Subject: A rover with an arm for our stage act

Hello,

Our school robotics club needs a small mecanum rover with a servo arm for its stage act. It drives up to a prop from any direction, picks it off the floor, turns the arm and sets the prop down on its other side. We need two a year.

Props weigh up to 100 g and are up to 40 mm wide. They stand up to 80 mm out from either side of the rover. We want 0.4 m/s on a smooth, dry indoor stage, and one charge must last a ten-minute act.

Parked, the rover has to fit a locker shelf 320 mm long, 190 wide and 310 high. Younger pupils carry it, so it must not weigh more than 2 kg.

Two units are already chosen, because our software is written for them. The smart camera looks ahead from just above the floor. It is 52 mm wide, 47 high and 17 deep, weighs 33 g, and has two M3 inserts in its back, 20 mm apart and 4 mm above its foot. The small lidar has three M3 lugs: two are 36 mm apart, and the third lies midway between them, 37 mm further forward. It scans 23 mm above its lugs and must see straight ahead. Both take 5 V and a serial lead.

A teacher must be able to stop every movement with one hand switch, even if the software hangs or a laptop is plugged in. Pupils must be able to load new code with nothing moving. Each battery needs a fuse, and protection against short circuits and deep discharge.

Pupils do the repairs with hand tools, and the audience should see the works.

I understand that your shop does printing, welding, machining, woodwork, sheet work and small electronics, and buys castings, mouldings, coatings and catalogue parts outside.

Regards,
The club's teacher

## Design

**1. Reaching out without falling over**

The hard case is the prop on the floor beside the rover. I take an upper arm of 105 mm, a forearm of 147 and 73 from the wrist to the claw's horn.

- Stretched level with 100 g, I estimate 1.5 N m about the shoulder. That moves the centre of mass 1.5 / (1.8 kg × 9.81) = 85 mm sideways.
- A track at the 190 mm limit, with 30 mm wheels, puts the wheel centres only 80 mm out. It still tips.
- Ballast on my 137 mm track would need 1.5 / (9.81 × 0.061) = 2.5 kg in all. The limit is 2.

So full stretch with a prop is given up. The controller sums the moment about the shoulder and keeps it between 0.4 N m backward and 0.8 forward. Then the arm shifts the centre of mass 45 mm. The rollers' innermost contact is 68.5 − 11.2 × sin 45° = 61 mm out.

On estimated weights the floor pick only just fits inside that; the arm's links have still to be weighed. With the upper arm 55° up, the forearm 39° down and the claw hanging, the moment is 0.57 cos 55° + 0.60 cos 39° = 0.79 N m. The reach is 10 + 60 + 114 = 184 mm from the base axis, or 100 beyond the wheels.

**2. Two decks, so that the lidar sees under the arm**

On a single plate, the arm's 27 mm high base would hide part of a scan plane 23 mm up. I use two decks, 43 mm apart on four brass pillars. The arm stands on the upper one. The lidar looks out between them, 78 mm above the floor, over the pack (top at 65.5) and the servo plugs (67.6). The arm's leads drop through the scan plane but leave 10° clear to each side of straight ahead.

The decks are 1.5 mm aluminium 5052. In steel, the two would weigh about 0.4 kg more (53,000 mm² × 1.5 mm × 5.2 mg/mm³) and take the rover from 1.7 to 2.1 kg.

**3. Driving in any direction**

Stock 60 mm mecanum wheels fit plastic 1:48 gearmotors. At 167 rpm they run π × 0.06 × 167 / 60 = 0.52 m/s unloaded. Ramped at 0.6 m/s², each wheel needs 1.8 × 0.6 × 0.03 / 4 = 0.008 N m besides rolling drag; the motor is rated at 0.02. Separate motor brackets would add four pieces and their screws, so four flanges are bent down from the lower deck instead.

**4. Six joints, two grades of servo**

| Joint | Asked, N m | Held at 5 V, N m |
|---|---|---|
| Base | inertia only, about 0.02 kg m² | 0.48, so about 24 rad/s² |
| Shoulder | 0.8 | 1.1 |
| Elbow | 0.60 + 0.33 = 0.93 | 1.1 |
| Wrist | 0.33 | 0.48 |
| Roll | 0.055 kg × 9.81 × 32 mm = 0.02 | 0.48 |
| Grip | see 7 | 0.48 |

A 55 g servo cannot hold the shoulder or elbow. A spring would help it on one side only, because the shoulder's load changes sign as the arm leans back. Those two joints get 65 g servos with steel gears in the same standard case, so one kind of bracket holds the base, shoulder, elbow and wrist servos.

**5. Pitch joints held from both sides**

A U bracket straddles each pitch servo. One leg is screwed to the horn; the other turns on a flanged 3 × 8 × 4 ball bearing. The U's 55 mm is the servo bracket's 33.5, the horn's 19, and 2.5 for the bearing's flange and a shim. The shim is faced to suit the bent parts.

The brackets are 2 mm 5052, which bends at an inside radius of one thickness; 6061-T6 would crack there. The upper arm is two Us bolted back to back. Their weakest place is the web between leg and bolts, in torsion: 3 × 930 / (21.6 × 2²) = 32 MPa, and 75 with the servo stalled at 2150 N mm. 5052-H32 yields in shear at about 0.58 × 193 = 112. From base to wrist, the brackets repeat the horn's pattern, four M3 holes on a 14 mm circle.

**6. A forearm that keeps two axes parallel**

The forearm is a turned 11 mm shaft with a flange at each end. One flange plugs in, so that each piece is turned from its open end. A set screw stands on a flat on its 4.96 mm spigot and sets the wrist parallel to the elbow. Bending at the flat is at most 930 N mm / 8.4 mm³ = 111 MPa in normal work, but up to 2150 / 8.4 = 256 when the elbow servo stalls. 6061-T6 yields at about 276, and the flat's corners are notches, so a thicker spigot has to be worked out before release.

**7. Jaws that stay parallel**

Scissor jaws would meet a 40 mm prop at an angle and tend to push it out. Here a crank, a pair of links and a doubled finger form a parallelogram on each side, and toothed cranks couple the two sides 1:1. The jaws open to 2 × (5 + 29.5 sin 57° − 6.2) = 47 mm. Each presses with at least 0.48 / (2 × 0.0295) = 8 N, so a 1 N prop needs a friction of only 0.06.

**8. Two supplies and two switches**

With shoulder and elbow stalled, the servos take about 6.9 A at 5 V; four stalled wheels add 3.2. One 8 A converter cannot feed both. An 11.1 V pack feeds the servos, and two 18650 cells feed wheels and logic, each through its own converter, 5 A fuse and protection circuit.

The two-pole switch at the tail opens both supplies. The switch on the front wing opens the servo supply, from which the motor bridges also take their enable; these chips on the control board are not drawn. Either one cuts all ten drives, and with the front one off the logic stays on for loading code.

**9. Leads round a turning arm**

The leads run outside the arm, in view. Between ties, each is longer than its taut way round the brackets at the worst ends of travel. Spare length lies tied ahead of the base.

**Making, at two a year**

No piece earns a mould or press tool.

- Decks, brackets, claw plate, links, cranks and fingers: laser-cut, bent where needed. Bends ask for reliefs and for holes clear of the radius. Pivots and bearing seats are reamed. The arm's and claw's sheet is anodised black.
- Base channels: their 42 mm legs are too deep for our gooseneck punch, so they are formed over a mandrel.
- Shaft, flange, posts, spacers and shims: turned from 6061 bar.
- Pillars: sawn from brass hexagon, faced and tapped.
- Control board: etched FR4 with a plug-in microcontroller.
- Bought: wheels, gearmotors, servos, horns, bearings, batteries, converters, switches, camera, lidar and fasteners.

**Assembly and service**

1. Bolt gearmotors and cell holders to the lower deck.
2. Add the board, converters, switches, pack, lidar, fuses and camera, then pillars and cells.
3. Press on the wheels and screw them.
4. Bolt the base channels and first servo bracket to the upper deck, and close the chassis.
5. Build upward: base servo, turret, upper arm, forearm, wrist, claw.
6. Plug in and tie the leads.

The pack charges through two plugs at the nose. The cells snap out from below.

**Check against the brief**

- Shelf 320 × 190 × 310: 283 × 167 × 273 with the arm folded over the nose. Switched off without brakes, the arm sinks until its claw rests on the upper deck; that it stays folded is to be tested.
- 2 kg: 1.7 kg as the sum of the parts, without brakes and skids; to be weighed with them.
- 100 g, 80 mm out on either side: to be tested. By calculation, and without the brakes' weight, the arm reaches 100 mm out, at 0.79 of the 0.8 N m allowed, and I estimate 9 mm of tipping margin.
- 40 mm props: met, 47.
- 0.4 m/s: 0.52 unloaded; to be tested under load.
- Ten minutes: carrying takes about 3.8 A at 5 V, or 1.9 A from the 0.9 Ah pack, for 28 minutes. The cells need at most 3.6 A / 6 = 0.6 Ah. To be tested.
- One-switch stop: missed in part. The wiring cuts all ten drives, but a raised arm then sags. Shoulder, elbow and wrist need brakes that set when the power goes, within the 0.3 kg that the 2 kg limit leaves for them and the skids. The floor pick's spare 0.01 N m bears only 0.01 / (9.81 × 0.174) = 0.006 kg at the wrist, so the moment limit must rise as well, at the full 2 kg to 0.8 × 2.1 / 1.8 = 0.93 N m for the same shift; whether brakes so light can hold the arm is still to be checked.
- Loading code with nothing moving: met by the wiring, once the arm has come to rest.
- Fuses and protection: met.
- Lidar straight ahead: met, but only for 10° to each side.
- Camera low at the front: met, its foot 20 mm above the floor.
- Camera and lidar fixings, 5 V and serial leads: met. The camera's screws are 20 mm apart and 4 above its foot, the lidar's bolts 36 apart with the third 37 ahead, and each unit has a four-wire lead to the board.
- Hand tools, works in view: met; mostly M3 screws, no covers. The leads of a new gearmotor, converter, cell protection board or front switch must be soldered.

Weak spots, of which I accept only the last:

- Only software keeps the arm inside its moment limits. If the rover rears up, the switch bracket lands at about 10°. Fold-out skids on both sides, at the nose and at the tail must keep it from going over, or down onto its camera, at full stretch with the arm swinging, whatever the software does, and must clear the props and fold within the shelf's 320 × 190 mm. This need is missed: at full stretch with a prop the centre of mass shifts 85 mm even at rest. How much further out the skids must land for the swing, and what hinges and stops bear it, has still to be worked out.
- There are no brakes, so the arm sags when switched off.
- The base servo's output carries the whole overturning moment, and the claw hangs on one horn. Play there shows at the tips. Whether the base output's bearings and screw bear the 1.5 N m of full stretch is not shown and must be calculated; if they don't, a turntable bearing has to go under the turret.
- The forearm's spigot comes close to yield when the elbow servo stalls, and has to be made thicker (see 6).
- The wheels have no encoders.

The model below has neither the brakes, the skids nor the thicker spigot yet; no rover goes to the club until all three are built in and tried, and the base output is shown to bear its load.

design.py (build123d, millimetres) builds the pieces and their assembly, and ends with product, the parts list, where each made piece names the folder of its shop programs. Its other words: bodies: what moves as one, the first standing still; joins: how the copies of a body hold; joints: a tree, each at 0 in the pose drawn; loops: pins that close a linkage; couples: gears, screws, belts and cables; rolls: how it runs on the floor; cables: drawn only; order: each copy with the way it comes from, and how far; show: about six seconds of the product at work; along: threaded on before the wire is fixed; yearly: how many are made in a year; spec: the ratings, loads, sizes and flows of such a product; drives: what moves each axis; tools: tool points with their payload. Part 1 of 3:

FILE: design.py
"""Mecanum rover with a six-servo bracket arm. x is forward, y to its left, z up."""

import math
from collections import defaultdict
from functools import cache

from build123d import *


# ---- Pose
YAW, SHOULDER, FOREARM, WRIST, ROLL, GRIP = -5, 138, 0, -70, 0, 44  # pitches are from the level

# ---- Fasteners and the hole pattern of all brackets (25T disc horn: 4 x M3 on a 14 circle)
M3, M3_CLOSE, M3_FREE = 3, 3.2, 3.4
HEAD_D, HEAD_H = 5.6, 2.4
NUT_AF, NUT_H, LOCK_NUT_H = 5.5, 2.4, 4
PATTERN_BORE, PATTERN_R = 8, 7

# ---- Stock mecanum wheels for TT gearmotors
WHEELBASE, TRACK, WHEEL_R = 112, 137, 30
ROLLERS, ROLLER_ANGLE, ROLLER_R, ROLLER_END_R, ROLLER_L = 9, 45, 5.5, 4.3, 22.4
ROLLER_CIRCLE = WHEEL_R - ROLLER_R
PIN_D, PIN_L, ROLLER_PLAY = 2, 27, 0.2
DRUM_R, DRUM_BORE_R, RIM_R = 17, 14.5, 24
RING_R, RING_Z, DISH_R, DISH_Z, BOSS_R, BOSS_Z = 16, 11, 12.5, 8, 3.6, 9.5
LOBE_CORNERS = [(17.5, 22, 11.5), (16.5, 16, 7), (16.5, 34, 7), (23.7, 7, 12.6), (23.7, 39, 12.6), (23.7, 39, 10.5), (23.5, 29, 5.5), (23.5, 14, 7), (26.5, 19, 15), (26.5, 24, 14.8),
                (28, 18, 13.5), (28, 25, 13), (28.6, 18, 10.5), (28.6, 25, 9.5), (28, 26, 6.5), (28.2, 18, 7.5), (27, 14, 11)]  # radius, angle, height
HUB_SCREWS, HUB_SCREW_R, HUB_SCREW_L, HUB_FLOOR = 5, 10, 9.5, 3
TAPPER_D, TAPPER_PILOT, TAPPER_FREE, TAPPER_HEAD = 2.2, 1.8, 2.5, 4.2
COUPLING_D, COUPLING_AF, COUPLING_L, COUPLING_HEX = 9, 7, 18, 6
COUPLING_GRIP = 0.04  # its socket is so much tighter than the shaft, and its hexagon fills the hub
WHEEL_SCREW_Z = 2
WHEELS = {"front left": (1, 1, 15), "front right": (1, -1, 15), "rear left": (-1, 1, 18), "rear right": (-1, -1, 17)}  # end, side, turn

# ---- TT gearmotor, 1:48
TT_W, TT_T, TT_NOSE, TT_TAIL, TT_END = 22.5, 18.8, 11.3, 26.3, 53
TT_SHAFT, TT_FLATS, TT_OUT = 5.4, 3.7, 9
TT_HOLE_X, TT_HOLE_PITCH, TT_LUG, TT_PEG = 20.5, 17.5, 14.3, 11

# ---- Decks
DECK_T, DECK_L, DECK_WAIST, DECK_W = 1.5, 253, 96, 145
WING_X, NOSE_KNEE = 91, (118, 45)
LOWER_Z, PILLAR_L, PILLAR_AF, PILLAR_THREAD = 42, 43, 5, 7
LOWER_TOP = LOWER_Z + DECK_T
UPPER_Z = LOWER_TOP + PILLAR_L
UPPER_TOP = UPPER_Z + DECK_T
PILLARS = [(83, 42), (83, -42), (-105.5, 31.5), (-105.5, -31.5)]
FLANGE_X, FLANGE_END, FLANGE_Z, FLANGE_OVAL = 18.5, 75, 17.5, 25.7
UPPER_TAB, LOWER_TAB, TAB_HOLES = 35, 25, [(0, 54), (6.8, 66.5), (-6.8, 66.5)]
NOSE_HOLE, LIDAR_HOLE, WIRE_HOLE_X, WIRE_HOLE_D = (122, 6.6), (81, 18), 96.5, 19
DECK_HOLES = [NOSE_HOLE, LIDAR_HOLE, (97, 48), (106.5, 56.8), (113.5, 45), (83, 42)]  # in each quarter
UPPER_HOLES = [(45, 37), (29.5, 37), (24.5, 42), (12, 42), (22, 20)]
LOWER_HOLES = [(53, 40), (43, 19)]
T_SLOT_X, T_SLOT_Y, T_SLOT_L, T_SLOT_W, T_STEM = 57, 23.5, 20, 8, (8, 5)
VENT_X, VENT_Y, VENT_PITCH, VENT = 91.5, 23.7, 7.7, (7.5, 4)

# ---- Standard-size servo, 25-tooth spline; heights are from the underside of its ears
SERVO_L, SERVO_W, SERVO_DOWN, SERVO_UP, SERVO_AXIS = 40.7, 20, 28.5, 11, 10
EAR_L, EAR_T, EAR_PITCH, EAR_ROW, EAR_HOLE = 54, 2.5, 48, 10, 4.2
COLLAR_D, COLLAR_TOP, LEAD_Z, GROMMET_L, GROMMET_W = 13, 13, -24, 2, 4.2
SPLINE_D, SPLINE_ROOT, SPLINE_TEETH, SPLINE_TOP = 5.9, 5.4, 25, 17  # 25T servo spline
HORN_D, HORN_T, HORN_HUB, HORN_H, HORN_FACE = 20, 3, 9, 5.5, 19
EAR_HOLES = [(x - SERVO_AXIS, y) for x in (-EAR_PITCH / 2, EAR_PITCH / 2) for y in (-EAR_ROW / 2, EAR_ROW / 2)]
RATINGS = {"Servo": (0.48, 0.95, 300), "Lift servo": (1.1, 2.15, 310)}  # on 5 V: N m held, N m at stall, degrees a second
LIFT_JOINTS = ("shoulder", "elbow")  # they have stronger servos in the same case
PAYLOAD, MOMENT_LIMITS = 0.1, (-0.4, 0.8)  # kg; the N m about the shoulder that the controller allows, leaning back and reaching out
MOMENT_SHARES = {"empty": (0.47, 0.45, 0.17), "loaded": (0.57, 0.6, 0.33)}  # N m from upper arm, forearm and claw, each times the cosine of its pitch

# ---- Arm brackets
T = 2
CHANNEL_L, CHANNEL_W, CHANNEL_H, CHANNEL_X = 90, 42, 27, -34
CHANNEL_ROW, CHANNEL_PITCH, CHANNEL_EXTRA = 31, 33, 12
BRACKET_L, WALL_L, WALL_H, TONGUE_L, TAB_H, TAB_GAP = 58, 40, 27, 37, 25, 41
WING_S, MIDDLE_S, TWIN_S, TAB_S, TONGUE_S = 9, 15, 25, 33.5, 38  # from the back of the wall
SERVO_HEIGHT, TAB_PITCH = 14.5, 49  # the bolts stand outboard in the ears' holes, where a socket fits beside the servo
U_W, U_SPAN, U_REACH, WRIST_REACH, U_LEG_HOLES, U_WEB_HOLE = 25, 55, 52.5, 54, (18, 36), 18.6
WINDOW_PLAY, NOTCH_W, NOTCH_L = 0.5, 5, 3  # round the roll servo, and for its grommet and lead
L_REACH = 25
SHAFT_L, SHAFT_D, FLANGE_D, FLANGE_T = 57, 11, 20, 3.5
SPIGOT_D, SPIGOT_L, SPIGOT_PLAY, SPIGOT_LEAD, SOCKET_L, SET_SCREW_AT = 5, 11, 0.04, 0.5, 12, 6
FLAT_R, FLAT_L, SET_SCREW_L = 1.5, 4, 4  # on the underside
BEARING_D, BEARING_W, BEARING_RIM_D, BEARING_RIM_T, BEARING_INNER = 8, 4, 9.5, 0.9, 4.6  # F693ZZ, 3 x 8 x 4
BEARING_SEAT = BEARING_D - 0.01  # N7
PIVOT_GAP = U_SPAN - TAB_S - HORN_FACE
SHIM_T = PIVOT_GAP - BEARING_RIM_T  # at a pivot it is faced to suit the bent brackets, so that the horn sits home
UPPER_ARM_L = 2 * U_REACH
FOREARM_L = SHAFT_L + 2 * (L_REACH + 2 * SERVO_AXIS)

# ---- Claw; lengths are from the face of the roll horn
GEAR_MODULE, GEAR_TEETH, GEAR_CUT, GEAR_FIRST, BACKLASH = 1.5, 19, 7, 62, 0.4
GEAR_Y = GEAR_MODULE * GEAR_TEETH / 2
GEAR_U, ROOT_U, ROOT_Y, CRANK_L, CRANK_W = 27, 47, 5, 29.5, 11
THICK, LINK_W, LINK_EYE, PIVOT_HOLE, PLAY = 3, 3.2, 7.6, 3.05, 0.1
TIP_U, TIP_IN, JAW_IN, FINGER_END = 25.5, 2.4, 6.2, 31
PLATE_END, PLATE_HALF, FOOT_H, ANGLE_L, ANGLE_BOLT = 52, 18, 11, 12.5, (8, 5)
SPACER_D, SPACER_L, SHIM_D, EDGE = 6, 2 * THICK - T, 5, 0.2
CRANK_W_AT = -2 * THICK - PLAY
POST_L = CRANK_W_AT + HORN_FACE - EAR_T
GRIP_SHUT, GRIP_OPEN = math.degrees(math.asin((JAW_IN - ROOT_Y) / CRANK_L)), 57
FINGER_TOP = (GEAR_U - ROOT_U, GEAR_Y - ROOT_Y)

# ---- Camera, lidar, supplies and control board
CAMERA_X, CAMERA_Z, CAMERA_W, CAMERA_H, CAMERA_D, CAMERA_LENS, CAMERA_SEAM = 135, 20, 52, 37.5, 15, 28, 5.6
HINGE_X, HINGE_Z, HANGER_W, HANGER_L, YOKE_H, YOKE_SCREW = 126, 24, 48, 14, 10, 10
LIDAR_X, LIDAR_Z, LIDAR_LUG, LIDAR_NOSE = -66, 55, 3, -44
LIDAR_BASE_H, LIDAR_R, LIDAR_H, SCAN_Z, SCAN_BAND = 13, 15, 29, 78, 5
LIDAR_BOLTS = [(-LIDAR_HOLE[0], LIDAR_HOLE[1]), (-LIDAR_HOLE[0], -LIDAR_HOLE[1]), (LIDAR_NOSE, 0)]
PACK, PACK_AT, PACK_PAD, TAPE_T = (58, 34, 20), (62, -4), (46, 25, 2), 1.2
CONVERTER, CONVERTER_X, CONVERTER_Y = (32, 17, 1.6), 58, 37
HOLDER, HOLDER_FLOOR, HOLDER_Y, HOLDER_SCREW, CELL_D, CELL_L = (77, 21, 21), 3, 10.75, 18, 18.4, 65  # 18650 cells
CRADLE_D, HOLDER_SEAT = 18.7, 1.9
BOARD_L, BOARD_W, BOARD_T, BOARD_R, BOARD_X = 70, 92, 1.6, 2, -4
BOARD_HOLES = [(x, y) for x in (-25, 25) for y in (-25.3, 25.3)]
BOARD_SPACER_L = 6  # the pins under the board end 1.8 over the cell holders' screws and 2 over their nuts
BOARD_TOP = LOWER_TOP + BOARD_SPACER_L + BOARD_T
TERMINAL_PITCH, TERMINAL_X, TERMINAL_Y, TERMINAL_POLES, TERMINAL_D, TERMINAL_H = 3.5, {1: 0, -1: -BOARD_X}, 39, {1: 10, -1: 8}, 7.6, 9
PITCH, HEADER_H, PLUG_H = 2.54, 2.5, 14  # 0.1 inch headers
SERVO_PORTS = [(29, y) for y in (-18, -13, -8, 8, 13, 18)]
SERIAL_PORTS = {"camera": (27.7, -34), "lidar": (-27.7, 34)}
PICO, PICO_AT, PICO_PINS, PICO_ROWS, SOCKET_H = (21, 51, 1), (-23, -19.5), 20, 7 * PITCH, 8.5  # Pico W on two sockets
SOCKET_TAIL, PIN_HOLE = (0.4, 0.64, 3.2), 1
USB, USB_MOUTH, USB_OUT = (7.5, 5.6, 2.5), (6.9, 3.5, 1.85), 1.3  # micro-B socket, at the board's right edge between the wheels
XH_PITCH, XH_FLOOR, XH_OFFSET, XH_SOCKET, XH_PLUG = 2.5, 1.5, -0.5, (12.4, 5.75, 7), (10.6, 4, 7.5)  # JST XH, 4 poles
GUARD, GUARD_X, FUSE_D, FUSE_L, CLIP_H, CLIP_W = (36, 16, 1.6), -66, 8, 32, 6, 6
SWITCH_X, SWITCH_Z, SWITCH_BOLT = -121, 28, (-107, 13.5)  # the two-pole drive switch under the tail
PANEL_W, PANEL_EDGE_Z, PANEL_FOOT, RECEPTACLE = 36, 12, 18, (4, 7, 14)  # its bracket and push-on receptacles
GROMMET_LIP = 2
TIE_W, TIE_T = 2.5, 1

LOW, HIGH = (Align.CENTER, Align.CENTER, Align.MIN), (Align.CENTER, Align.CENTER, Align.MAX)
UPRIGHT = (Align.CENTER, Align.MIN)


def polar(r, angle):
    return r * math.cos(math.radians(angle)), r * math.sin(math.radians(angle))


def quarters(*points):
    return [(sx * x, sy * y) for x, y in points for sx in (1, -1) for sy in (1, -1)]


def corners(sketch, *points):
    return [v for v in sketch.vertices() if any(math.dist((v.X, v.Y), p) < 1e-3 for p in points)]


PATTERN = [polar(PATTERN_R, 90 * k) for k in range(4)]


# ---------------------------------------------------------------- Sketches that several pieces share
@cache
def horn_pattern(bore=PATTERN_BORE):
    with BuildSketch() as holes:
        Circle(bore / 2)
        with Locations(*PATTERN):
            Circle(M3_FREE / 2)
    return holes.sketch


def u_section(width, height, t):
    """A U standing on its web, bent at an inside radius of one thickness."""
    with BuildSketch() as section:
        RectangleRounded(width, 2 * height, 2 * t, align=UPRIGHT)
        with Locations((0, t)):
            RectangleRounded(width - 2 * t, 2 * height, t, align=UPRIGHT, mode=Mode.SUBTRACT)
        Rectangle(width, height, align=UPRIGHT, mode=Mode.INTERSECT)
    return section.sketch


def l_section(length, height, t, way=1):
    """An angle with its heel at the origin; way: the side to which its lying leg runs."""
    with BuildSketch() as section:
        Polygon((0, 0), (length, 0), (length, t), (t, t), (t, height), (0, height), align=None)
        fillet(corners(section, (0, 0)), 2 * t)
        fillet(corners(section, (t, t)), t)
        if way < 0:
            mirror(about=Plane.YZ, mode=Mode.REPLACE)
    return section.sketch


def tongue(width, length, radius):
    """A tab that stands on the x axis, its two far corners rounded."""
    with BuildSketch() as tab:
        if 2 * radius < width:
            Rectangle(width, length, align=UPRIGHT)
            fillet(tab.vertices().group_by(Axis.Y)[-1], radius)
        else:
            with BuildLine():
                side = Polyline((-radius, length - radius), (-radius, 0), (radius, 0), (radius, length - radius))
                ThreePointArc(side @ 1, (0, length), side @ 0)
            make_face()
    return tab.sketch


def deck_plan(tab_width, tip_radius):
    """What both decks share: waist, winged bumpers, side tabs, slots and holes."""
    knee_x, knee_y = NOSE_KNEE
    with BuildSketch() as plan:
        with BuildLine():
            nose = ThreePointArc((knee_x, -knee_y), (DECK_L / 2, 0), NOSE_KNEE)
            TangentArc(NOSE_KNEE, (WING_X, DECK_W / 2), tangent=nose % 1)
            TangentArc((knee_x, -knee_y), (WING_X, -DECK_W / 2), tangent=-(nose % 0))
            Line((WING_X, DECK_W / 2), (WING_X, -DECK_W / 2))
        make_face()
        fillet(plan.vertices().group_by(Axis.X)[0], tip_radius)
        mirror(about=Plane.YZ)
        Rectangle(2 * WING_X, DECK_WAIST)
        RectangleRounded(tab_width, DECK_W, 2.5)
        with Locations(*quarters(*DECK_HOLES), *[(x, s * y) for x, y in TAB_HOLES for s in (1, -1)], *PILLARS[2:]):
            Circle(M3_FREE / 2, mode=Mode.SUBTRACT)
        with GridLocations(2 * WIRE_HOLE_X, 0, 2, 1):
            Circle(WIRE_HOLE_D / 2, mode=Mode.SUBTRACT)
        with GridLocations(2 * 113.5, 0, 2, 1):  # bumper slots
            SlotOverall(62, 3, rotation=90, mode=Mode.SUBTRACT)
        for centre, end in zip(quarters((105, 48.8)), quarters((111.5, 37.3))):
            SlotCenterPoint(centre, end, 3.5, mode=Mode.SUBTRACT)
        with Locations(*quarters((T_SLOT_X, T_SLOT_Y))):
            Rectangle(T_SLOT_L, T_SLOT_W, mode=Mode.SUBTRACT)
        with Locations(*quarters((T_SLOT_X, T_SLOT_Y - (T_SLOT_W + T_STEM[1]) / 2))):
            Rectangle(*T_STEM, mode=Mode.SUBTRACT)
        with GridLocations(0, DECK_WAIST - 2, 1, 2):  # lead slots at the roots of the tabs
            Rectangle(14, 4, mode=Mode.SUBTRACT)
    return plan.sketch


def spline_section():
    """The 25-tooth servo spline."""
    radii = (SPLINE_D / 2, SPLINE_ROOT / 2)
    return [polar(radii[k % 2], k * 180 / SPLINE_TEETH) for k in range(2 * SPLINE_TEETH)]


# ---------------------------------------------------------------- Chassis
BASE_BOLTS = [(CHANNEL_X + s * (CHANNEL_ROW + PATTERN_R), y) for s in (1, -1) for y in (CHANNEL_PITCH, -CHANNEL_PITCH)]
HOLDER_SCREWS = quarters((HOLDER_SCREW, HOLDER_Y))
SWITCH_BOLTS = [(SWITCH_BOLT[0], s * SWITCH_BOLT[1]) for s in (1, -1)]


@cache
def make_lower_deck():
    """Its underside lies on z = 0; four flanges hang down for the gearmotors."""
    drop, axle, bend_y = LOWER_Z - FLANGE_Z, WHEEL_R - LOWER_Z, DECK_WAIST / 2 - DECK_T
    with BuildPart() as flanges:
        extrude(Plane((0, 0, DECK_T), (0, -1, 0), (1, 0, 0)) * u_section(DECK_WAIST + 2 * DECK_T, drop + DECK_T, DECK_T), amount=FLANGE_END, both=True)
        with BuildSketch(Plane.XZ):
            with GridLocations(FLANGE_X + FLANGE_END, 0, 2, 1):
                RectangleRounded(FLANGE_END - FLANGE_X, 2 * drop, 3)
            with Locations((0, axle)):
                with GridLocations(WHEELBASE, 0, 2, 1):
                    Circle(5, mode=Mode.SUBTRACT)
                with GridLocations(WHEELBASE - 2 * TT_PEG, 0, 2, 1):
                    Circle(2.25, mode=Mode.SUBTRACT)
                with GridLocations(WHEELBASE - 2 * TT_HOLE_X, TT_HOLE_PITCH, 2, 2):
                    Circle(M3_FREE / 2, mode=Mode.SUBTRACT)
                with GridLocations(2 * FLANGE_OVAL, 0, 2, 1):
                    SlotOverall(8, 5.5, mode=Mode.SUBTRACT)
        extrude(amount=DECK_WAIST, both=True, mode=Mode.INTERSECT)
        Box(DECK_L, 2 * bend_y, 4 * DECK_T, mode=Mode.SUBTRACT)
    with BuildPart() as deck:
        with BuildSketch():
            add(deck_plan(LOWER_TAB, 5))
            with Locations(*quarters(((LOWER_TAB / 2 + FLANGE_END) / 2, DECK_WAIST / 2))):
                Rectangle(FLANGE_END - LOWER_TAB / 2, 2 * DECK_T, mode=Mode.SUBTRACT)
            with Locations(*quarters((FLANGE_END + 1, DECK_WAIST / 2), (FLANGE_X - 1, DECK_WAIST / 2))):  # bend reliefs
                SlotOverall(7, 2, rotation=90, mode=Mode.SUBTRACT)
            with Locations(*quarters(*LOWER_HOLES), *HOLDER_SCREWS, *SWITCH_BOLTS, *[(BOARD_X + x, y) for x, y in BOARD_HOLES], LIDAR_BOLTS[2]):
                Circle(M3_FREE / 2, mode=Mode.SUBTRACT)
        extrude(amount=DECK_T)
        add(flanges.part)
    return deck.part


@cache
def make_upper_deck():
    with BuildPart() as deck:
        with BuildSketch():
            add(deck_plan(UPPER_TAB, 1))
            with Locations(*quarters(*UPPER_HOLES), *BASE_BOLTS, (-84, 4.5), (-84, -4.5)):
                Circle(M3_FREE / 2, mode=Mode.SUBTRACT)
            with Locations(*quarters((VENT_X, VENT_Y))):
                with GridLocations(0, VENT_PITCH, 1, 3):
                    Rectangle(*VENT, mode=Mode.SUBTRACT)
            with Locations(*quarters((38, 26))):
                Rectangle(9, 3, mode=Mode.SUBTRACT)
            with Locations(*quarters((37, DECK_WAIST / 2))):  # notches in the edges
                Rectangle(12, 2.4, mode=Mode.SUBTRACT)
            with Locations((33, 0)):
                Circle(7, mode=Mode.SUBTRACT)
        extrude(amount=DECK_T)
    return deck.part


@cache
def make_pillar():
    with BuildPart() as pillar:
        with BuildSketch():
            RegularPolygon(PILLAR_AF / 2, 6, major_radius=False)
        extrude(amount=PILLAR_L)
        for end in (Plane.XY.offset(PILLAR_L), Plane.YX):
            with Locations(end):
                Hole(M3 / 2, PILLAR_THREAD)
                Hole((M3 - 0.5) / 2, PILLAR_THREAD + 2)
    return pillar.part


def camera_bracket(width, breadth, reach, eye_x, holes):
    """A U whose legs end in eyes; z is the way its legs point."""
    with BuildPart() as bracket:
        extrude(Plane.YZ * u_section(width, reach + YOKE_H / 2, DECK_T), amount=breadth / 2, both=True)
        extrude(Plane.XZ * tongue(breadth, reach + YOKE_H / 2, YOKE_H / 2), amount=width, both=True, mode=Mode.INTERSECT)
        with Locations(*holes):
            Hole(M3_FREE / 2)
        with Locations(Plane.XZ * Pos(eye_x, reach)):
            Cylinder(M3_FREE / 2, 2 * width, mode=Mode.SUBTRACT)
    return bracket.part


HANGER_X = HINGE_X - (HANGER_L - YOKE_H) / 2


@cache
def make_camera_hanger():
    # Hangs under the nose
    return camera_bracket(HANGER_W, HANGER_L, LOWER_Z - HINGE_Z, HINGE_X - HANGER_X, [(NOSE_HOLE[0] - HANGER_X, s * NOSE_HOLE[1]) for s in (1, -1)])


@cache
def make_camera_yoke():
    return camera_bracket(HANGER_W + 2 * DECK_T, YOKE_H, CAMERA_X - HINGE_X, 0, [(0, YOKE_SCREW), (0, -YOKE_SCREW)])


@cache
def make_switch_bracket():
    """The drive switch snaps into its panel, whose edge lands first if the rover rears up. Its foot lies on z = 0."""
    height = LOWER_Z - PANEL_EDGE_Z
    with BuildPart() as bracket:
        extrude(Plane.XZ * l_section(PANEL_FOOT, height, DECK_T), amount=PANEL_W / 2, both=True)
        fillet(bracket.edges().filter_by(Axis.Z).group_by(Axis.X)[-1], 3)
        with BuildSketch(Plane.YZ):
            add(tongue(PANEL_W, height, 8))
            with Locations((0, LOWER_Z - SWITCH_Z)):
                Rectangle(*LARGE_SWITCH[3:5], mode=Mode.SUBTRACT)  # cut-out of a 21 x 15 rocker switch
        extrude(amount=PANEL_FOOT, mode=Mode.INTERSECT)
        with Locations((-WIRE_HOLE_X - SWITCH_X, 0)):  # clears the grommet
            Hole(WIRE_HOLE_D / 2 + GROMMET_LIP + 0.5)
        with Locations(*[(x - SWITCH_X, y) for x, y in SWITCH_BOLTS]):
            Hole(M3_FREE / 2)
    return bracket.part


@cache
def make_control_board():
    with BuildPart() as board:
        with BuildSketch():
            RectangleRounded(BOARD_L, BOARD_W, BOARD_R)
            with Locations(*BOARD_HOLES):
                Circle(M3_CLOSE / 2, mode=Mode.SUBTRACT)
            with Locations(PICO_AT):
                with GridLocations(PICO_ROWS, PITCH, 2, PICO_PINS):
                    Circle(PIN_HOLE / 2, mode=Mode.SUBTRACT)
        extrude(amount=BOARD_T)
    return board.part


# ---------------------------------------------------------------- Mecanum wheels; z runs outward along the axle from the wheel's middle
def roller_seat(k, hand):
    """Roller k of a wheel; z is its pin."""
    return Rot(Z=360 / ROLLERS * k) * Pos(X=ROLLER_CIRCLE) * Rot(X=-hand * ROLLER_ANGLE)


@cache
def hub_rim(hand):
    """Drum, dished rim and the lobes that hold the ends of the pins."""
    with BuildPart() as lobe:
        ConvexPolyhedron([(*polar(r, hand * a), z) for r, a, z in LOBE_CORNERS])
    with BuildPart() as room:
        with Locations(roller_seat(0, hand)):
            Cone(ROLLER_R + 1, ROLLER_END_R + 0.5, ROLLER_L / 2 + ROLLER_PLAY, align=LOW)
            Cylinder(PIN_D / 2, PIN_L)
    with BuildPart() as rim:
        with BuildSketch(Plane.XZ):
            Polygon((DRUM_BORE_R, 0), (DRUM_R, 0), (DRUM_R, 7.5), (RIM_R, 11.2), (RIM_R, 13), (RING_R, RING_Z), (DRUM_BORE_R, RING_Z - 1.5), align=None)
        revolve(axis=Axis.Z)
        with PolarLocations(0, ROLLERS):
            add(lobe.part)
        with PolarLocations(0, ROLLERS):
            add(room.part, mode=Mode.SUBTRACT)
    return rim.part


def outer_hub(hand):
    with BuildPart() as hub:
        add(hub_rim(hand))
        with BuildSketch(Plane.XZ):
            Polygon((0, 0), (BOSS_R + 1, 0), (BOSS_R + 1, DISH_Z - 2), (DRUM_BORE_R, DISH_Z - 2), (DRUM_BORE_R, RING_Z - 1.5), (DISH_R, RING_Z - 1.5), (DISH_R, DISH_Z),
                    (BOSS_R, DISH_Z), (BOSS_R, BOSS_Z), (0, BOSS_Z), align=None)
        revolve(axis=Axis.Z)
        with PolarLocations(HUB_SCREW_R, HUB_SCREWS):
            Cylinder(2.7, DISH_Z - 2, align=LOW)
            Cylinder(TAPPER_D / 2, HUB_SCREW_L - HUB_FLOOR + 0.5, align=LOW, mode=Mode.SUBTRACT)
        with BuildSketch(Plane.XY.offset(DISH_Z)):  # paired spokes in the dish
            for spread in (-9, 9):
                with PolarLocations((BOSS_R + DISH_R) / 2, HUB_SCREWS, start_angle=36 + spread):
                    Rectangle(DISH_R - BOSS_R + 1, 0.9)
            with PolarLocations(DISH_R - 0.8, HUB_SCREWS):
                Circle(2)
        extrude(amount=1.2)
        with Locations((0, 0, BOSS_Z)):
            CounterBoreHole(TAPPER_FREE / 2, (TAPPER_HEAD + 0.4) / 2, BOSS_Z - WHEEL_SCREW_Z)
    return hub.part


def inner_hub(hand):
    """Drawn like the outer half, and turned over in the wheel."""
    with BuildPart() as hub:
        add(hub_rim(hand))
        Cylinder(DRUM_BORE_R, HUB_FLOOR, align=LOW)
        Cylinder(COUPLING_D / 2 + 1.5, COUPLING_HEX, align=LOW)
        with BuildSketch():
            RegularPolygon(COUPLING_AF / 2, 6, major_radius=False)
            with PolarLocations(HUB_SCREW_R, HUB_SCREWS):
                Circle(TAPPER_FREE / 2)
        extrude(amount=COUPLING_HEX, mode=Mode.SUBTRACT)
    return hub.part


@cache
def make_outer_hub_a():
    return outer_hub(1)


@cache
def make_outer_hub_b():
    return outer_hub(-1)


@cache
def make_inner_hub_a():
    return inner_hub(1)


@cache
def make_inner_hub_b():
    return inner_hub(-1)


@cache
def make_roller():
    """Its barrel lies in the wheel's rolling circle."""
    bore, end = (PIN_D + ROLLER_PLAY) / 2, ROLLER_L / 2
    with BuildPart() as roller:
        with BuildSketch(Plane.XZ):
            with BuildLine():
                Polyline((ROLLER_END_R, end), (bore, end), (bore, -end), (ROLLER_END_R, -end))
                ThreePointArc((ROLLER_END_R, -end), (ROLLER_R, 0), (ROLLER_END_R, end))
            make_face()
        revolve(axis=Axis.Z)
    return roller.part


@cache
def make_roller_pin():
    with BuildPart() as pin:
        Cylinder(PIN_D / 2, PIN_L)
    return pin.part


SHAFT_TIP = DECK_WAIST / 2 + TT_OUT - TRACK / 2


@cache
def make_coupling():
    """From the flats of the TT gearmotor's shaft to the hexagon in the hub."""
    with BuildPart() as coupling:
        with BuildSketch(Plane.XY.offset(-COUPLING_HEX)):
            RegularPolygon(COUPLING_AF / 2, 6, major_radius=False)
        extrude(amount=COUPLING_HEX)
        chamfer(coupling.edges().group_by(Axis.Z)[-1], 0.5)
        with Locations((0, 0, -COUPLING_HEX)):
            Cylinder(COUPLING_D / 2, COUPLING_L - COUPLING_HEX, align=HIGH)
        with BuildSketch(Plane.XY.offset(SHAFT_TIP)):
            Circle((TT_SHAFT - COUPLING_GRIP) / 2)
            Rectangle(TT_FLATS - COUPLING_GRIP, COUPLING_D, mode=Mode.INTERSECT)
        extrude(amount=-COUPLING_L, mode=Mode.SUBTRACT)
        chamfer(coupling.faces().sort_by(Axis.Z)[0].inner_wires()[0].edges(), 0.4)
        Hole(TAPPER_FREE / 2)
    return coupling.part


# ---------------------------------------------------------------- Arm brackets; each lies with the outside of its web on z = 0
@cache
def make_base_channel():
    with BuildPart() as channel:
        extrude(Plane.YZ * u_section(CHANNEL_H, CHANNEL_W, T), amount=CHANNEL_L / 2, both=True)
        with BuildSketch(Plane.XZ):
            add(tongue(CHANNEL_L, CHANNEL_W, 5))
            with Locations((0, CHANNEL_ROW)):
                with GridLocations(CHANNEL_PITCH, 0, 3, 1):
                    add(horn_pattern(), mode=Mode.SUBTRACT)
            with Locations((CHANNEL_EXTRA, CHANNEL_ROW + PATTERN_R), (-CHANNEL_EXTRA, CHANNEL_ROW + PATTERN_R)):
                Circle(M3_FREE / 2, mode=Mode.SUBTRACT)
        extrude(amount=CHANNEL_H, both=True, mode=Mode.INTERSECT)
        with BuildSketch():
            with GridLocations(CHANNEL_PITCH, 0, 3, 1):
                add(horn_pattern())
        extrude(amount=T, mode=Mode.SUBTRACT)
    return channel.part


TAB_BOLTS = quarters((TAB_PITCH / 2, EAR_ROW / 2))


@cache
def make_servo_bracket():
    """A plate beside the servo, a wall behind its floor and two tabs under its ears; y runs from the back of the wall."""
    tab_w, root = (BRACKET_L - TAB_GAP) / 2, TAB_S - 2 * T
    tab_x = (BRACKET_L - tab_w) / 2
    with BuildPart() as wall:
        extrude(Plane.YZ * l_section(WING_S, WALL_H, T), amount=WALL_L / 2, both=True)
        with BuildSketch(Plane.XZ):
            add(tongue(WALL_L, WALL_H, 2.5))
            with Locations(*[(s * SERVO_AXIS + x, SERVO_HEIGHT + z) for s in (1, -1) for x, z in [(0, 0), *PATTERN]]):
                Circle(M3_FREE / 2, mode=Mode.SUBTRACT)
        extrude(amount=-WING_S, mode=Mode.INTERSECT)
    with BuildPart() as tabs:
        extrude(Plane.YZ * Pos(TAB_S, 0) * l_section(3 * T, TAB_H, T, -1), amount=BRACKET_L / 2, both=True)
        with BuildSketch(Plane.XZ):
            with GridLocations(2 * tab_x, 0, 2, 1):
                add(tongue(tab_w, TAB_H, 2.5))
            with Locations(*[(x, SERVO_HEIGHT + z) for x, z in TAB_BOLTS]):
                Circle(M3_FREE / 2, mode=Mode.SUBTRACT)
        extrude(amount=-TONGUE_S, mode=Mode.INTERSECT)
    with BuildPart() as bracket:
        with BuildSketch() as plate:
            with Locations((0, WING_S)):
                Rectangle(BRACKET_L, root - WING_S, align=UPRIGHT)
                fillet(plate.vertices().group_by(Axis.Y)[0], 3)
                add(tongue(TONGUE_L, TONGUE_S - WING_S, 2.5))
            with Locations(*[(s * (TONGUE_L / 2 + 1), root) for s in (1, -1)]):  # bend reliefs
                Circle(1, mode=Mode.SUBTRACT)
        extrude(amount=T)
        add(wall.part)
        add(tabs.part)
        with BuildSketch():
            with Locations((0, MIDDLE_S), (SERVO_AXIS, TWIN_S), (-SERVO_AXIS, TWIN_S)):
                add(horn_pattern())
            with Locations(*[(s * EAR_PITCH / 2, y - 1) for s in (1, -1) for y in (MIDDLE_S, TWIN_S)]):
                Circle(EAR_HOLE / 2)
        extrude(amount=T, mode=Mode.SUBTRACT)
    return bracket.part


def u_bracket(reach, leg_holes):
    with BuildPart() as u:
        extrude(Plane.YZ * u_section(U_SPAN + 2 * T, reach + U_W / 2, T), amount=U_W / 2, both=True)
        with BuildSketch(Plane.XZ):
            add(tongue(U_W, reach + U_W / 2, U_W / 2))
            with Locations((0, reach)):
                add(horn_pattern(BEARING_SEAT), mode=Mode.SUBTRACT)
            for back in leg_holes:
                with Locations((0, reach - back)):
                    Circle(M3_FREE / 2, mode=Mode.SUBTRACT)
        extrude(amount=U_SPAN, both=True, mode=Mode.INTERSECT)
    return u.part


@cache
def make_long_u():
    with BuildPart() as u:
        add(u_bracket(U_REACH, U_LEG_HOLES))
        with BuildSketch():
            add(horn_pattern())
            with GridLocations(0, 2 * U_WEB_HOLE, 1, 2):
                Circle(M3_FREE / 2)
        extrude(amount=T, mode=Mode.SUBTRACT)
    return u.part


WRIST_BOLTS = quarters((EAR_ROW / 2, EAR_PITCH / 2 - 0.4))  # a little inboard, clear of the bends


@cache
def make_wrist_u():
    with BuildPart() as u:
        add(u_bracket(WRIST_REACH, ()))
        with BuildSketch():
            Rectangle(SERVO_W + WINDOW_PLAY, SERVO_L + WINDOW_PLAY)
            RectangleRounded(NOTCH_W, SERVO_L + 2 * NOTCH_L, 0.5)
            with Locations(*WRIST_BOLTS):
                Circle(M3_CLOSE / 2)
        extrude(amount=T, mode=Mode.SUBTRACT)
    return u.part


L_DROP = SERVO_HEIGHT + T


@cache
def make_l_bracket():
    with BuildPart() as bracket:
        extrude(Plane.XZ * l_section(L_REACH + U_W / 2, L_DROP + U_W / 2, T), amount=U_W / 2, both=True)
        with BuildSketch():
            add(tongue(U_W, L_REACH + U_W / 2, U_W / 2), rotation=-90)
            with Locations((L_REACH, 0)):
                add(horn_pattern(), mode=Mode.SUBTRACT)
        extrude(amount=2 * U_W, mode=Mode.INTERSECT)
        with BuildSketch(Plane.YZ):
            add(tongue(U_W, L_DROP + U_W / 2, U_W / 2))
            with Locations((0, L_DROP)):
                add(horn_pattern(), mode=Mode.SUBTRACT)
        extrude(amount=2 * U_W, mode=Mode.INTERSECT)
    return bracket.part


def tapped_flange():
    with BuildPart() as flange:
        Cylinder(FLANGE_D / 2, FLANGE_T, align=LOW)
        chamfer(flange.edges().filter_by(GeomType.CIRCLE), EDGE)
        with Locations(*PATTERN):
            Cylinder(M3 / 2, FLANGE_T, align=LOW, mode=Mode.SUBTRACT)
    return flange.part


SHAFT_END = SHAFT_L - FLANGE_T
FLAT_Z = FLANGE_T + SET_SCREW_AT


@cache
def make_forearm_shaft():
    """One flange is its own; the other plugs into the bore and is locked by a set screw."""
    with BuildPart() as shaft:
        add(tapped_flange())
        Cylinder(SHAFT_D / 2, SHAFT_END, align=LOW)
        with Locations((0, 0, SHAFT_END)):
            CounterSinkHole(SPIGOT_D / 2, SPIGOT_D / 2 + SPIGOT_LEAD, SOCKET_L, 90)
        with Locations(Pos(Z=SHAFT_END - SET_SCREW_AT) * Rot(Y=-90)):
            Cylinder(M3 / 2, SHAFT_D, align=LOW, mode=Mode.SUBTRACT)
    return shaft.part


@cache
def make_forearm_flange():
    """The set screw stands on the flat, which sets the wrist's axis parallel to the elbow's; its shoulders keep the spigot in."""
    with BuildPart() as flange:
        add(tapped_flange())
        Cylinder((SPIGOT_D - SPIGOT_PLAY) / 2, FLANGE_T + SPIGOT_L, align=LOW)
        chamfer(flange.edges().group_by(Axis.Z)[-1], SPIGOT_LEAD)
        with Locations((-FLAT_R, 0, FLAT_Z)):
            Box(SPIGOT_D, SPIGOT_D, FLAT_L, align=(Align.MAX, Align.CENTER, Align.CENTER), mode=Mode.SUBTRACT)
    return flange.part


def sleeve(d, bore, length):
    with BuildPart() as part:
        Cylinder(d / 2, length, align=LOW)
        chamfer(part.edges().filter_by(GeomType.CIRCLE), EDGE)
        Cylinder(bore / 2, length, align=LOW, mode=Mode.SUBTRACT)
    return part.part


@cache
def make_shim():
    """Bears on a bearing's inner ring only, or lifts a screw's head clear of a bend."""
    return sleeve(SHIM_D, M3_CLOSE, SHIM_T)


@cache
def make_spacer():
    return sleeve(SPACER_D, M3_CLOSE, SPACER_L)


@cache
def make_board_spacer():
    return sleeve(SPACER_D, M3_CLOSE, BOARD_SPACER_L)


@cache
def make_servo_post():
    return sleeve(SPACER_D, M3, POST_L)


# ---------------------------------------------------------------- Claw; x runs toward the tips
def claw_foot(length):
    """The bent foot that plate and angle each put on the roll horn."""
    with BuildPart() as foot:
        extrude(Plane.XZ * l_section(length, FOOT_H, T), amount=HORN_D / 2, both=True)
        with BuildSketch(Plane.YZ):
            add(tongue(HORN_D, FOOT_H, 6))
            with Locations((0, PATTERN_R)):
                Circle(M3_FREE / 2, mode=Mode.SUBTRACT)
        extrude(amount=length, mode=Mode.INTERSECT)
        Box(4 * T, HEAD_D + 1, 4 * T, mode=Mode.SUBTRACT)  # the gap for the horn's screw runs through the bend
    return foot.part


ANGLE_BOLTS = [(ANGLE_BOLT[0], s * ANGLE_BOLT[1]) for s in (1, -1)]
POSTS = [(GEAR_U + y, GEAR_Y - x) for x, y in EAR_HOLES]


@cache
def make_claw_plate():
    """Its servo side lies on z = 0, so that the servo's frame runs toward -y."""
    frame_end = POSTS[0][1] + 4.5
    with BuildPart() as plate:
        with BuildSketch() as plan:
            half = [(2 * T, HORN_D / 2), (5, HORN_D / 2), (GEAR_U - 5, PLATE_HALF + 1), (GEAR_U + 6, PLATE_HALF + 1), (PLATE_END, 9)]
            Polygon(*[(x, -y) for x, y in half], *half[::-1], align=None)
            fillet(corners(plan, *[(x, s * y) for x, y in half[2:] for s in (1, -1)]), 3)
            add(tongue(SERVO_W, frame_end, 2.5).moved(Pos(GEAR_U, 0) * Rot(Z=180)))
            with Locations((GEAR_U, -GEAR_Y)):
                Circle(COLLAR_D / 2 + 0.5, mode=Mode.SUBTRACT)
            with Locations((GEAR_U, -34)):
                RectangleRounded(9, 19, 1, mode=Mode.SUBTRACT)
            with Locations((GEAR_U, 7)):
                SlotOverall(13, 6.5, mode=Mode.SUBTRACT)
            with Locations((39.5, 0)):
                Circle(3.6, mode=Mode.SUBTRACT)
            with Locations((14.5, 0)):
                Circle(2, mode=Mode.SUBTRACT)
            with Locations(*ANGLE_BOLTS, *[(x, -y) for x, y in POSTS]):
                Circle(M3_FREE / 2, mode=Mode.SUBTRACT)
            with Locations((GEAR_U, GEAR_Y), (ROOT_U, ROOT_Y), (ROOT_U, -ROOT_Y)):
                Circle(PIVOT_HOLE / 2, mode=Mode.SUBTRACT)
        extrude(amount=T)
        add(claw_foot(5))
    return plate.part


@cache
def make_wrist_angle():
    with BuildPart() as angle:
        add(claw_foot(ANGLE_L))
        fillet(angle.edges().filter_by(Axis.Z).group_by(Axis.X)[-1], 3)
        with Locations(*ANGLE_BOLTS):
            Hole(M3_FREE / 2)
    return angle.part


def gear_tooth():
    """An involute tooth of 20 degrees on the x axis, each flank one arc."""
    pitch, tip, root = GEAR_Y, GEAR_Y + GEAR_MODULE, GEAR_Y - 1.25 * GEAR_MODULE
    base = pitch * math.cos(math.radians(20))
    involute = lambda r: math.tan(math.acos(base / r)) - math.acos(base / r)
    half = lambda r: math.degrees((math.pi * GEAR_MODULE - BACKLASH) / (4 * pitch) + involute(pitch) - involute(r))
    with BuildSketch() as tooth:
        with BuildLine():
            for s in (1, -1):
                Polyline((0, 0), polar(base, s * half(base)))
                ThreePointArc(*[polar(r, s * half(r)) for r in (base, (base + tip) / 2, tip)])
            Line(polar(tip, half(tip)), polar(tip, -half(tip)))
        make_face()
    return tooth.sketch, root


def crank(first_tooth, way, centre_hole):
    """A toothed sector with its arm along x; way: the side on which the teeth lie."""
    tooth, root = gear_tooth()
    with BuildPart() as part:
        with BuildSketch():
            Circle(root)
            for k in range(GEAR_CUT):
                add(tooth, rotation=way * (first_tooth + k * 360 / GEAR_TEETH))
            with BuildLine():
                side = Polyline((CRANK_L, CRANK_W / 2 - 0.5), (0, CRANK_W / 2 + 1), (0, -CRANK_W / 2 - 1), (CRANK_L, 0.5 - CRANK_W / 2))
                ThreePointArc(side @ 1, (CRANK_L + CRANK_W / 2 - 0.5, 0), side @ 0)
            make_face()
            Circle(centre_hole / 2, mode=Mode.SUBTRACT)
            with Locations(*PATTERN[::2]):
                Circle(M3_CLOSE / 2, mode=Mode.SUBTRACT)
            with Locations((CRANK_L, 0)):
                Circle(PIVOT_HOLE / 2, mode=Mode.SUBTRACT)
        extrude(amount=THICK)
    return part.part


@cache
def make_drive_crank():
    return crank(GEAR_FIRST, -1, HEAD_D + 1)


@cache
def make_idle_crank():
    return crank(GEAR_FIRST + 180 / GEAR_TEETH, 1, PIVOT_HOLE)


@cache
def make_guide_link():
    with BuildPart() as link:
        with BuildSketch() as plan:
            Rectangle(CRANK_L, LINK_W, align=(Align.MIN, Align.CENTER))
            with Locations((0, 0), (CRANK_L, 0)):
                Circle(LINK_EYE / 2)
            fillet([v for v in plan.vertices() if abs(abs(v.Y) - LINK_W / 2) < 1e-3], 1.5)
            with Locations((0, 0), (CRANK_L, 0)):
                Circle(PIVOT_HOLE / 2, mode=Mode.SUBTRACT)
        extrude(amount=T)
    return link.part


@cache
def make_finger_plate():
    """The guide link's pivot is the origin; the serrated jaw faces -y."""
    top_x, top_y = FINGER_TOP
    teeth = [(TIP_U - 3.5 + 0.75 * k, -JAW_IN + 0.5 * (k % 2)) for k in range(13)]
    with BuildPart() as finger:
        with BuildSketch() as plan:
            with BuildLine():
                head = [(top_x + x, top_y + y) for x, y in (polar(4.8, a) for a in (65, 155, 245))]
                ThreePointArc(*head)
                Polyline(head[2], (-2, -3.8), (3, -3.8), (6, -2.6), (TIP_U - 7, -2.6), *teeth, (FINGER_END, -3.5))
                ThreePointArc((FINGER_END, -3.5), (FINGER_END - 1.8, 0.8), (TIP_U - 0.5, 2.6))
                Polyline((TIP_U - 0.5, 2.6), (3, 3.4), head[0])
            make_face()
            fillet(corners(plan, (3, 3.4)), 20)
            fillet(corners(plan, (-2, -3.8), (3, -3.8), (6, -2.6), (TIP_U - 7, -2.6)), 3)
            with Locations((0, 0), FINGER_TOP, (TIP_U, -TIP_IN)):
                Circle(PIVOT_HOLE / 2, mode=Mode.SUBTRACT)
        extrude(amount=THICK)
    return finger.part


# ---------------------------------------------------------------- Bought units
@cache
def make_servo_case():
    """The underside of the ears lies on z = 0, the output is the z axis, and the lead leaves at +x."""
    nose, tail = SERVO_L / 2 - SERVO_AXIS, -SERVO_L / 2 - SERVO_AXIS
    with BuildPart() as case:
        with BuildSketch(Plane.XZ):
            Polygon((tail, -SERVO_DOWN), (nose, -SERVO_DOWN), (nose, SERVO_UP - 1), (nose - 1, SERVO_UP), (tail + 5, SERVO_UP), (tail + 4, SERVO_UP - 2),
                    (tail, SERVO_UP - 2.5), align=None)
        extrude(amount=SERVO_W / 2, both=True)
        fillet(case.edges().filter_by(Axis.Z), 1)
        chamfer(case.edges().group_by(Axis.Z)[0], 0.5)
        for z in (-SERVO_DOWN + 6, -3):  # seams of floor, middle and lid
            with BuildSketch(Plane((-SERVO_AXIS, 0, z))):
                Rectangle(SERVO_L + 1, SERVO_W + 1)
                RectangleRounded(SERVO_L - 0.4, SERVO_W - 0.4, 0.8, mode=Mode.SUBTRACT)
            extrude(amount=0.3, mode=Mode.SUBTRACT)
        with BuildSketch():
            with Locations((-SERVO_AXIS, 0)):
                RectangleRounded(EAR_L, SERVO_W - 1, 1.5)
            with Locations(*EAR_HOLES):
                Circle(EAR_HOLE / 2, mode=Mode.SUBTRACT)
        extrude(amount=EAR_T)
        with BuildSketch(Plane.XZ):  # ribs on the ears
            Polygon((tail - 6.5, EAR_T), (nose + 6.5, EAR_T), (nose, EAR_T + 2), (tail, EAR_T + 2), align=None)
        extrude(amount=0.7, both=True)
        with Locations((0, 0, SERVO_UP)):
            Cylinder(SERVO_W / 2 - 1.2, 0.8, align=LOW)
            Cylinder(COLLAR_D / 2, COLLAR_TOP - SERVO_UP, align=LOW)
        with Locations((-16, 0, SERVO_UP)):  # label pad
            Box(12, 16, 0.4, align=LOW)
        with Locations((0, 0, COLLAR_TOP)):
            Hole(SPLINE_D / 2 + 0.05, 6)
        with Locations((nose, 0, LEAD_Z)):
            Box(2 * GROMMET_L, GROMMET_W, 3.4)
        with Locations(Pos(-SERVO_AXIS, 0, -SERVO_DOWN)):
            with GridLocations(SERVO_L - 5.6, SERVO_W - 5.6, 2, 2):
                Cylinder(2.1, 1.6, align=LOW, mode=Mode.SUBTRACT)
            Cylinder(1, 0.4, align=LOW, mode=Mode.SUBTRACT)  # dimple in the floor
    return case.part


CASE_SCREWS = [(x - SERVO_AXIS, y) for x, y in quarters((SERVO_L / 2 - 2.8, SERVO_W / 2 - 2.8))]


@cache
def make_servo_output():
    with BuildPart() as output:
        with Locations((0, 0, COLLAR_TOP - 6)):
            Cylinder(SPLINE_D / 2, 6.5, align=LOW)
        with BuildSketch(Plane.XY.offset(COLLAR_TOP + 0.5)):
            Polygon(*spline_section(), align=None)
        extrude(amount=SPLINE_TOP - COLLAR_TOP - 0.5)
        with Locations((0, 0, SPLINE_TOP)):
            Hole(M3 / 2, 6)
    return output.part


HORN_SOCKET = SPLINE_TOP - (HORN_FACE - HORN_H)


@cache
def make_horn():
    """Its face lies on z = 0, the hub below it."""
    with BuildPart() as horn:
        Cylinder(HORN_D / 2, HORN_T, align=HIGH)
        chamfer(horn.edges().filter_by(GeomType.CIRCLE), EDGE)
        Cylinder(HORN_HUB / 2, HORN_H, align=HIGH)
        with BuildSketch(Plane.XY.offset(-HORN_H)):
            Polygon(*spline_section(), align=None)
        extrude(amount=HORN_SOCKET, mode=Mode.SUBTRACT)
        with Locations((0, 0, -HORN_H)):  # lead-in
            Cone(SPLINE_D / 2 + 0.2, SPLINE_ROOT / 2 - 0.1, 0.5, align=LOW, mode=Mode.SUBTRACT)
        Hole(M3_CLOSE / 2)
        with Locations(*PATTERN):
            Hole(M3 / 2)
    return horn.part


@cache
def make_gearbox():
    """The side that is screwed on lies on z = 0, the shaft is the z axis, and the motor lies at -x."""
    with BuildPart() as box:
        with BuildSketch() as plan:
            with Locations((-TT_TAIL, 0)):
                Rectangle(TT_TAIL + TT_NOSE, TT_W, align=(Align.MIN, Align.CENTER))
            fillet(plan.vertices().group_by(Axis.X)[-1], 5)
        extrude(amount=TT_T)
        chamfer(box.edges().group_by(Axis.Z)[0] + box.edges().group_by(Axis.Z)[-1], 0.8)
        with BuildSketch(Plane.XY.offset(TT_T / 2)):  # front lug
            SlotCenterPoint((TT_NOSE, 0), (TT_LUG, 0), 5.4)
            with Locations((TT_LUG, 0)):
                Circle(M3 / 2, mode=Mode.SUBTRACT)
        extrude(amount=1.5, both=True)
        with Locations((-TT_PEG, 0)):
            Cylinder(2, 2, align=HIGH)
        with Locations((-TT_HOLE_X, TT_HOLE_PITCH / 2), (-TT_HOLE_X, -TT_HOLE_PITCH / 2)):
            Hole(3.1 / 2)
        Hole(TT_SHAFT / 2 + 0.05)
    return box.part


@cache
def make_gearmotor_can():
    with BuildPart() as motor:
        with BuildSketch(Plane((-TT_TAIL, 0, TT_T / 2), (0, 1, 0), (-1, 0, 0))):
            Circle(10.1)
            Rectangle(21, 15.1, mode=Mode.INTERSECT)
        extrude(amount=TT_END - TT_TAIL - 2)
        with Locations(Plane((2 - TT_END, 0, TT_T / 2), z_dir=(-1, 0, 0))):
            Cylinder(5, 1.4, align=LOW)
        with Locations(*[(5 - TT_END, y, TT_T / 2 + 8.2) for y in (-4, 4)]):  # solder tabs
            Box(2.2, 0.4, 2)
    return motor.part


@cache
def make_gearmotor_strap():
    with BuildPart() as strap:
        with Locations((-TT_END, 0, TT_T / 2)):
            Box(TT_END - 14, TT_W + 1.2, 5.4, align=(Align.MIN, Align.CENTER, Align.CENTER))
        with Locations((0.6 - TT_END, 0, TT_T / 2)):
            Box(TT_END, TT_W, 6, align=(Align.MIN, Align.CENTER, Align.CENTER), mode=Mode.SUBTRACT)
    return strap.part

@cache
def make_gearmotor_shaft():
    with BuildPart() as shaft:
        with BuildSketch(Plane.XY.offset(-TT_OUT)):
            Circle(TT_SHAFT / 2)
            Rectangle(TT_FLATS, TT_SHAFT + 1, mode=Mode.INTERSECT)
        extrude(amount=TT_T + 2 * TT_OUT)
        Cylinder(TT_SHAFT / 2, TT_T, align=LOW)
        with Locations((0, 0, TT_T + TT_OUT), (0, 0, -TT_OUT)):
            Cylinder(TAPPER_PILOT / 2, 14, mode=Mode.SUBTRACT)
    return shaft.part


@cache
def make_bearing_outer():
    """The back of its flange lies on z = 0."""
    with BuildPart() as ring:
        Cylinder(BEARING_RIM_D / 2, BEARING_RIM_T, align=LOW)
        Cylinder(BEARING_D / 2, BEARING_W - BEARING_RIM_T, align=HIGH)
        Hole(BEARING_INNER / 2 + 0.05)
        with Locations((0, 0, BEARING_RIM_T), (0, 0, BEARING_RIM_T - BEARING_W)):  # the shields lie back
            Cylinder(3.4, 0.6, mode=Mode.SUBTRACT)
    return ring.part


@cache
def make_bearing_inner():
    with BuildPart() as ring:
        with Locations((0, 0, BEARING_RIM_T)):
            Cylinder(BEARING_INNER / 2, BEARING_W, align=HIGH)
            Hole(M3 / 2 + 0.02)
    return ring.part


@cache
def make_camera():
    """Its back lies on x = 0 and its foot on z = 0; it looks along x."""
    half, brow = CAMERA_W / 2, CAMERA_LENS - 5
    with BuildPart() as camera:
        with BuildSketch(Plane.XZ):
            Polygon((0, 0), (CAMERA_D - 2.5, 0), (CAMERA_D - 2.5, brow - 1.5), (CAMERA_D, brow), (CAMERA_D, CAMERA_H - 1), (CAMERA_D - 1, CAMERA_H), (0, CAMERA_H), align=None)
        extrude(amount=half, both=True)
        fillet(camera.edges().filter_by(Axis.X).group_by(Axis.Z)[0], 1)
        with BuildSketch(Plane.YZ.offset(CAMERA_SEAM)):  # seam between the back and the front shell
            with Locations((0, CAMERA_H / 2)):
                Rectangle(CAMERA_W + 1, CAMERA_H + 1)
                RectangleRounded(CAMERA_W - 0.6, CAMERA_H - 0.6, 0.7, mode=Mode.SUBTRACT)
        extrude(amount=0.4, mode=Mode.SUBTRACT)
        with BuildSketch(Plane.YZ.offset(0.5)):  # ears
            Polygon((half - 13.5, CAMERA_H), (half, CAMERA_H), (half - 4, CAMERA_H + 9.5), (half - 6, CAMERA_H + 9.5), align=None)
            Polygon((half - 10, CAMERA_H + 1), (half - 2.6, CAMERA_H + 1), (half - 5.2, CAMERA_H + 7), align=None, mode=Mode.SUBTRACT)
            mirror(about=Plane.YZ)
        extrude(amount=2.5)
        with BuildSketch(Plane.YZ.offset(CAMERA_D - 2.5)):  # lens ring
            with Locations((0, CAMERA_LENS)):
                RegularPolygon(7.5, 6)
        extrude(amount=4)
        with BuildSketch(Plane.YZ.offset(CAMERA_D)):
            with Locations((0, CAMERA_LENS)):
                RegularPolygon(5.8, 6)
        extrude(amount=2, mode=Mode.SUBTRACT)
        with Locations(Plane.YZ.offset(CAMERA_D) * Pos(0, CAMERA_LENS)):
            Hole(3.5, 4)
        with BuildSketch(Plane.YZ.offset(CAMERA_D - 2.5)):  # groove round the chin
            Polygon((-10.5, 0), (-9, 17), (9, 17), (10.5, 0), (9.3, 0), (7.9, 15.8), (-7.9, 15.8), (-9.3, 0), align=None)
        extrude(amount=-0.8, mode=Mode.SUBTRACT)
        with Locations((CAMERA_D - 2.5, 0, 0)):  # notch under the chin
            Box(10, 20, 2.4, mode=Mode.SUBTRACT)
        with Locations((CAMERA_D, 0, CAMERA_LENS + 7.5)):  # window over the lens
            Box(1.6, 2.6, 1.2, mode=Mode.SUBTRACT)
        with Locations((CAMERA_D - 6.5, -half + 7, CAMERA_H)):  # key
            Cylinder(1.8, 1, align=LOW)
        with Locations((4.5, half - 10, CAMERA_H)):  # card slot
            Box(1.2, 12, 3, mode=Mode.SUBTRACT)
        with Locations((0, 0, CAMERA_H - 14)):  # screen
            Box(1, CAMERA_W - 10, 24, mode=Mode.SUBTRACT)
        with Locations(*[Plane((0, s * YOKE_SCREW, HINGE_Z - CAMERA_Z), z_dir=(-1, 0, 0)) for s in (1, -1)]):
            Hole(M3 / 2, 6)
    return camera.part


@cache
def make_camera_lens():
    with BuildPart() as lens:
        with Locations(Plane.YZ.offset(CAMERA_D - 4) * Pos(0, CAMERA_LENS)):
            Cylinder(3.5, 3.5, align=LOW)
    return lens.part


@cache
def make_lidar_base():
    """The head's axis is z, and the lugs lie on z = 0."""
    bolts = [(x - LIDAR_X, y) for x, y in LIDAR_BOLTS]
    with BuildPart() as base:
        with BuildSketch() as plan:
            Polygon((-18, -11), (-7, -15), (-7, -23), (2, -23), (17, -9), (17, 9), (2, 23), (-7, 23), (-7, 15), (-18, 11), align=None)
            fillet(plan.vertices(), 2)
        extrude(amount=LIDAR_BASE_H)
        with BuildSketch():
            for x, y in bolts:
                SlotCenterPoint((0.8 * x, 0.8 * y), (x, y), 8)
            with Locations(*bolts):
                Circle(M3_FREE / 2, mode=Mode.SUBTRACT)
        extrude(amount=LIDAR_LUG)
    return base.part


@cache
def make_lidar_head():
    """The cover over the scanner, which looks out all round through a band."""
    with BuildPart() as head:
        with Locations((0, 0, LIDAR_BASE_H)):
            Cylinder(LIDAR_R, LIDAR_H - LIDAR_BASE_H, align=LOW)
        fillet(head.edges().group_by(Axis.Z)[-1], 2)
        with BuildSketch(Plane.XY.offset(SCAN_Z - LIDAR_Z)):
            Circle(LIDAR_R + 1)
            Circle(LIDAR_R - 0.6, mode=Mode.SUBTRACT)
        extrude(amount=SCAN_BAND / 2, both=True, mode=Mode.SUBTRACT)
    return head.part


PACK_END = PACK[0] / 2 - 0.8


@cache
def make_pack():
    length, width, height = PACK
    with BuildPart() as pack:
        Box(*PACK)
        fillet(pack.edges().filter_by(Axis.X), 2)
        with GridLocations(length, 0, 2, 1):  # the sleeve stands over the taped ends
            Box(length - 2 * PACK_END, width - 4, height - 4, mode=Mode.SUBTRACT)
        with GridLocations(2 * PACK_END, 1.3, 2, 18):  # strands of the tape
            Box(0.5, 0.6, height - 4)
    return pack.part


@cache
def make_controller_socket():
    with BuildPart() as strip:
        Box(PITCH, PICO_PINS * PITCH, SOCKET_H, align=LOW)
        with Locations((0, 0, SOCKET_H)):
            with GridLocations(0, PITCH, 1, PICO_PINS):
                Box(0.6, 0.6, 6.5, align=HIGH, mode=Mode.SUBTRACT)  # the contacts grip the pins
        with GridLocations(0, PITCH, 1, PICO_PINS):
            Box(*SOCKET_TAIL, align=HIGH)
    return strip.part


PICO_TOP = HEADER_H + PICO[2]


@cache
def make_controller():
    """Its headers stand on z = 0; the USB socket is at -y, the aerial at +y."""
    with BuildPart() as module:
        with Locations((0, 0, HEADER_H)):
            Box(*PICO, align=LOW)
        with GridLocations(11.4, PICO[1] - 4, 2, 2):
            Hole(1.05)
        with GridLocations(PICO_ROWS, 0, 2, 1):
            Box(PITCH, PICO_PINS * PITCH, HEADER_H, align=LOW)
        with GridLocations(PICO_ROWS, PITCH, 2, PICO_PINS):
            Box(0.64, 0.64, 6, align=HIGH)
        for x, y, size in ((0, -1, (7, 7, 0.9)), (0, 12, (12, 10, 1.6)), (3.5, -13.5, (3.2, 4.2, 2.5))):  # processor, radio, boot button
            with Locations((x, y, PICO_TOP)):
                Box(*size, align=LOW)
    return module.part


@cache
def make_usb_socket():
    """Its mouth lies on y = 0 and faces -y."""
    with BuildPart() as shell:
        Box(*USB, align=(Align.CENTER, Align.MIN, Align.MIN))
        fillet(shell.edges().filter_by(Axis.Y).group_by(Axis.Z)[-1], 0.5)
        with Locations((0, 0, USB[2] / 2)):
            Box(*USB_MOUTH, align=(Align.CENTER, Align.MIN, Align.CENTER), mode=Mode.SUBTRACT)
    return shell.part


@cache
def make_converter():
    with BuildPart() as converter:
        Box(*CONVERTER, align=LOW)
        with Locations((0, 0, CONVERTER[2])):
            with Locations((2, 0)):  # choke
                Box(11, 11, 5, align=LOW)
            with Locations((-6.5, 0)):
                with GridLocations(0, 3.4, 1, 4):
                    Box(3.4, 2.4, 2, align=LOW)
            with Locations((10.5, 0)):
                Box(4, 5, 1.2, align=LOW)
    return converter.part


def tape(length, width, thickness=TAPE_T):
    with BuildPart() as pad:
        Box(length, width, thickness, align=LOW)
    return pad.part


@cache
def make_foam_pad():
    return tape(*GUARD[:2])


@cache
def make_heat_pad():
    return tape(*CONVERTER[:2])


@cache
def make_pack_pad():
    return tape(*PACK_PAD)


CELL_Z = HOLDER_FLOOR + CRADLE_D / 2
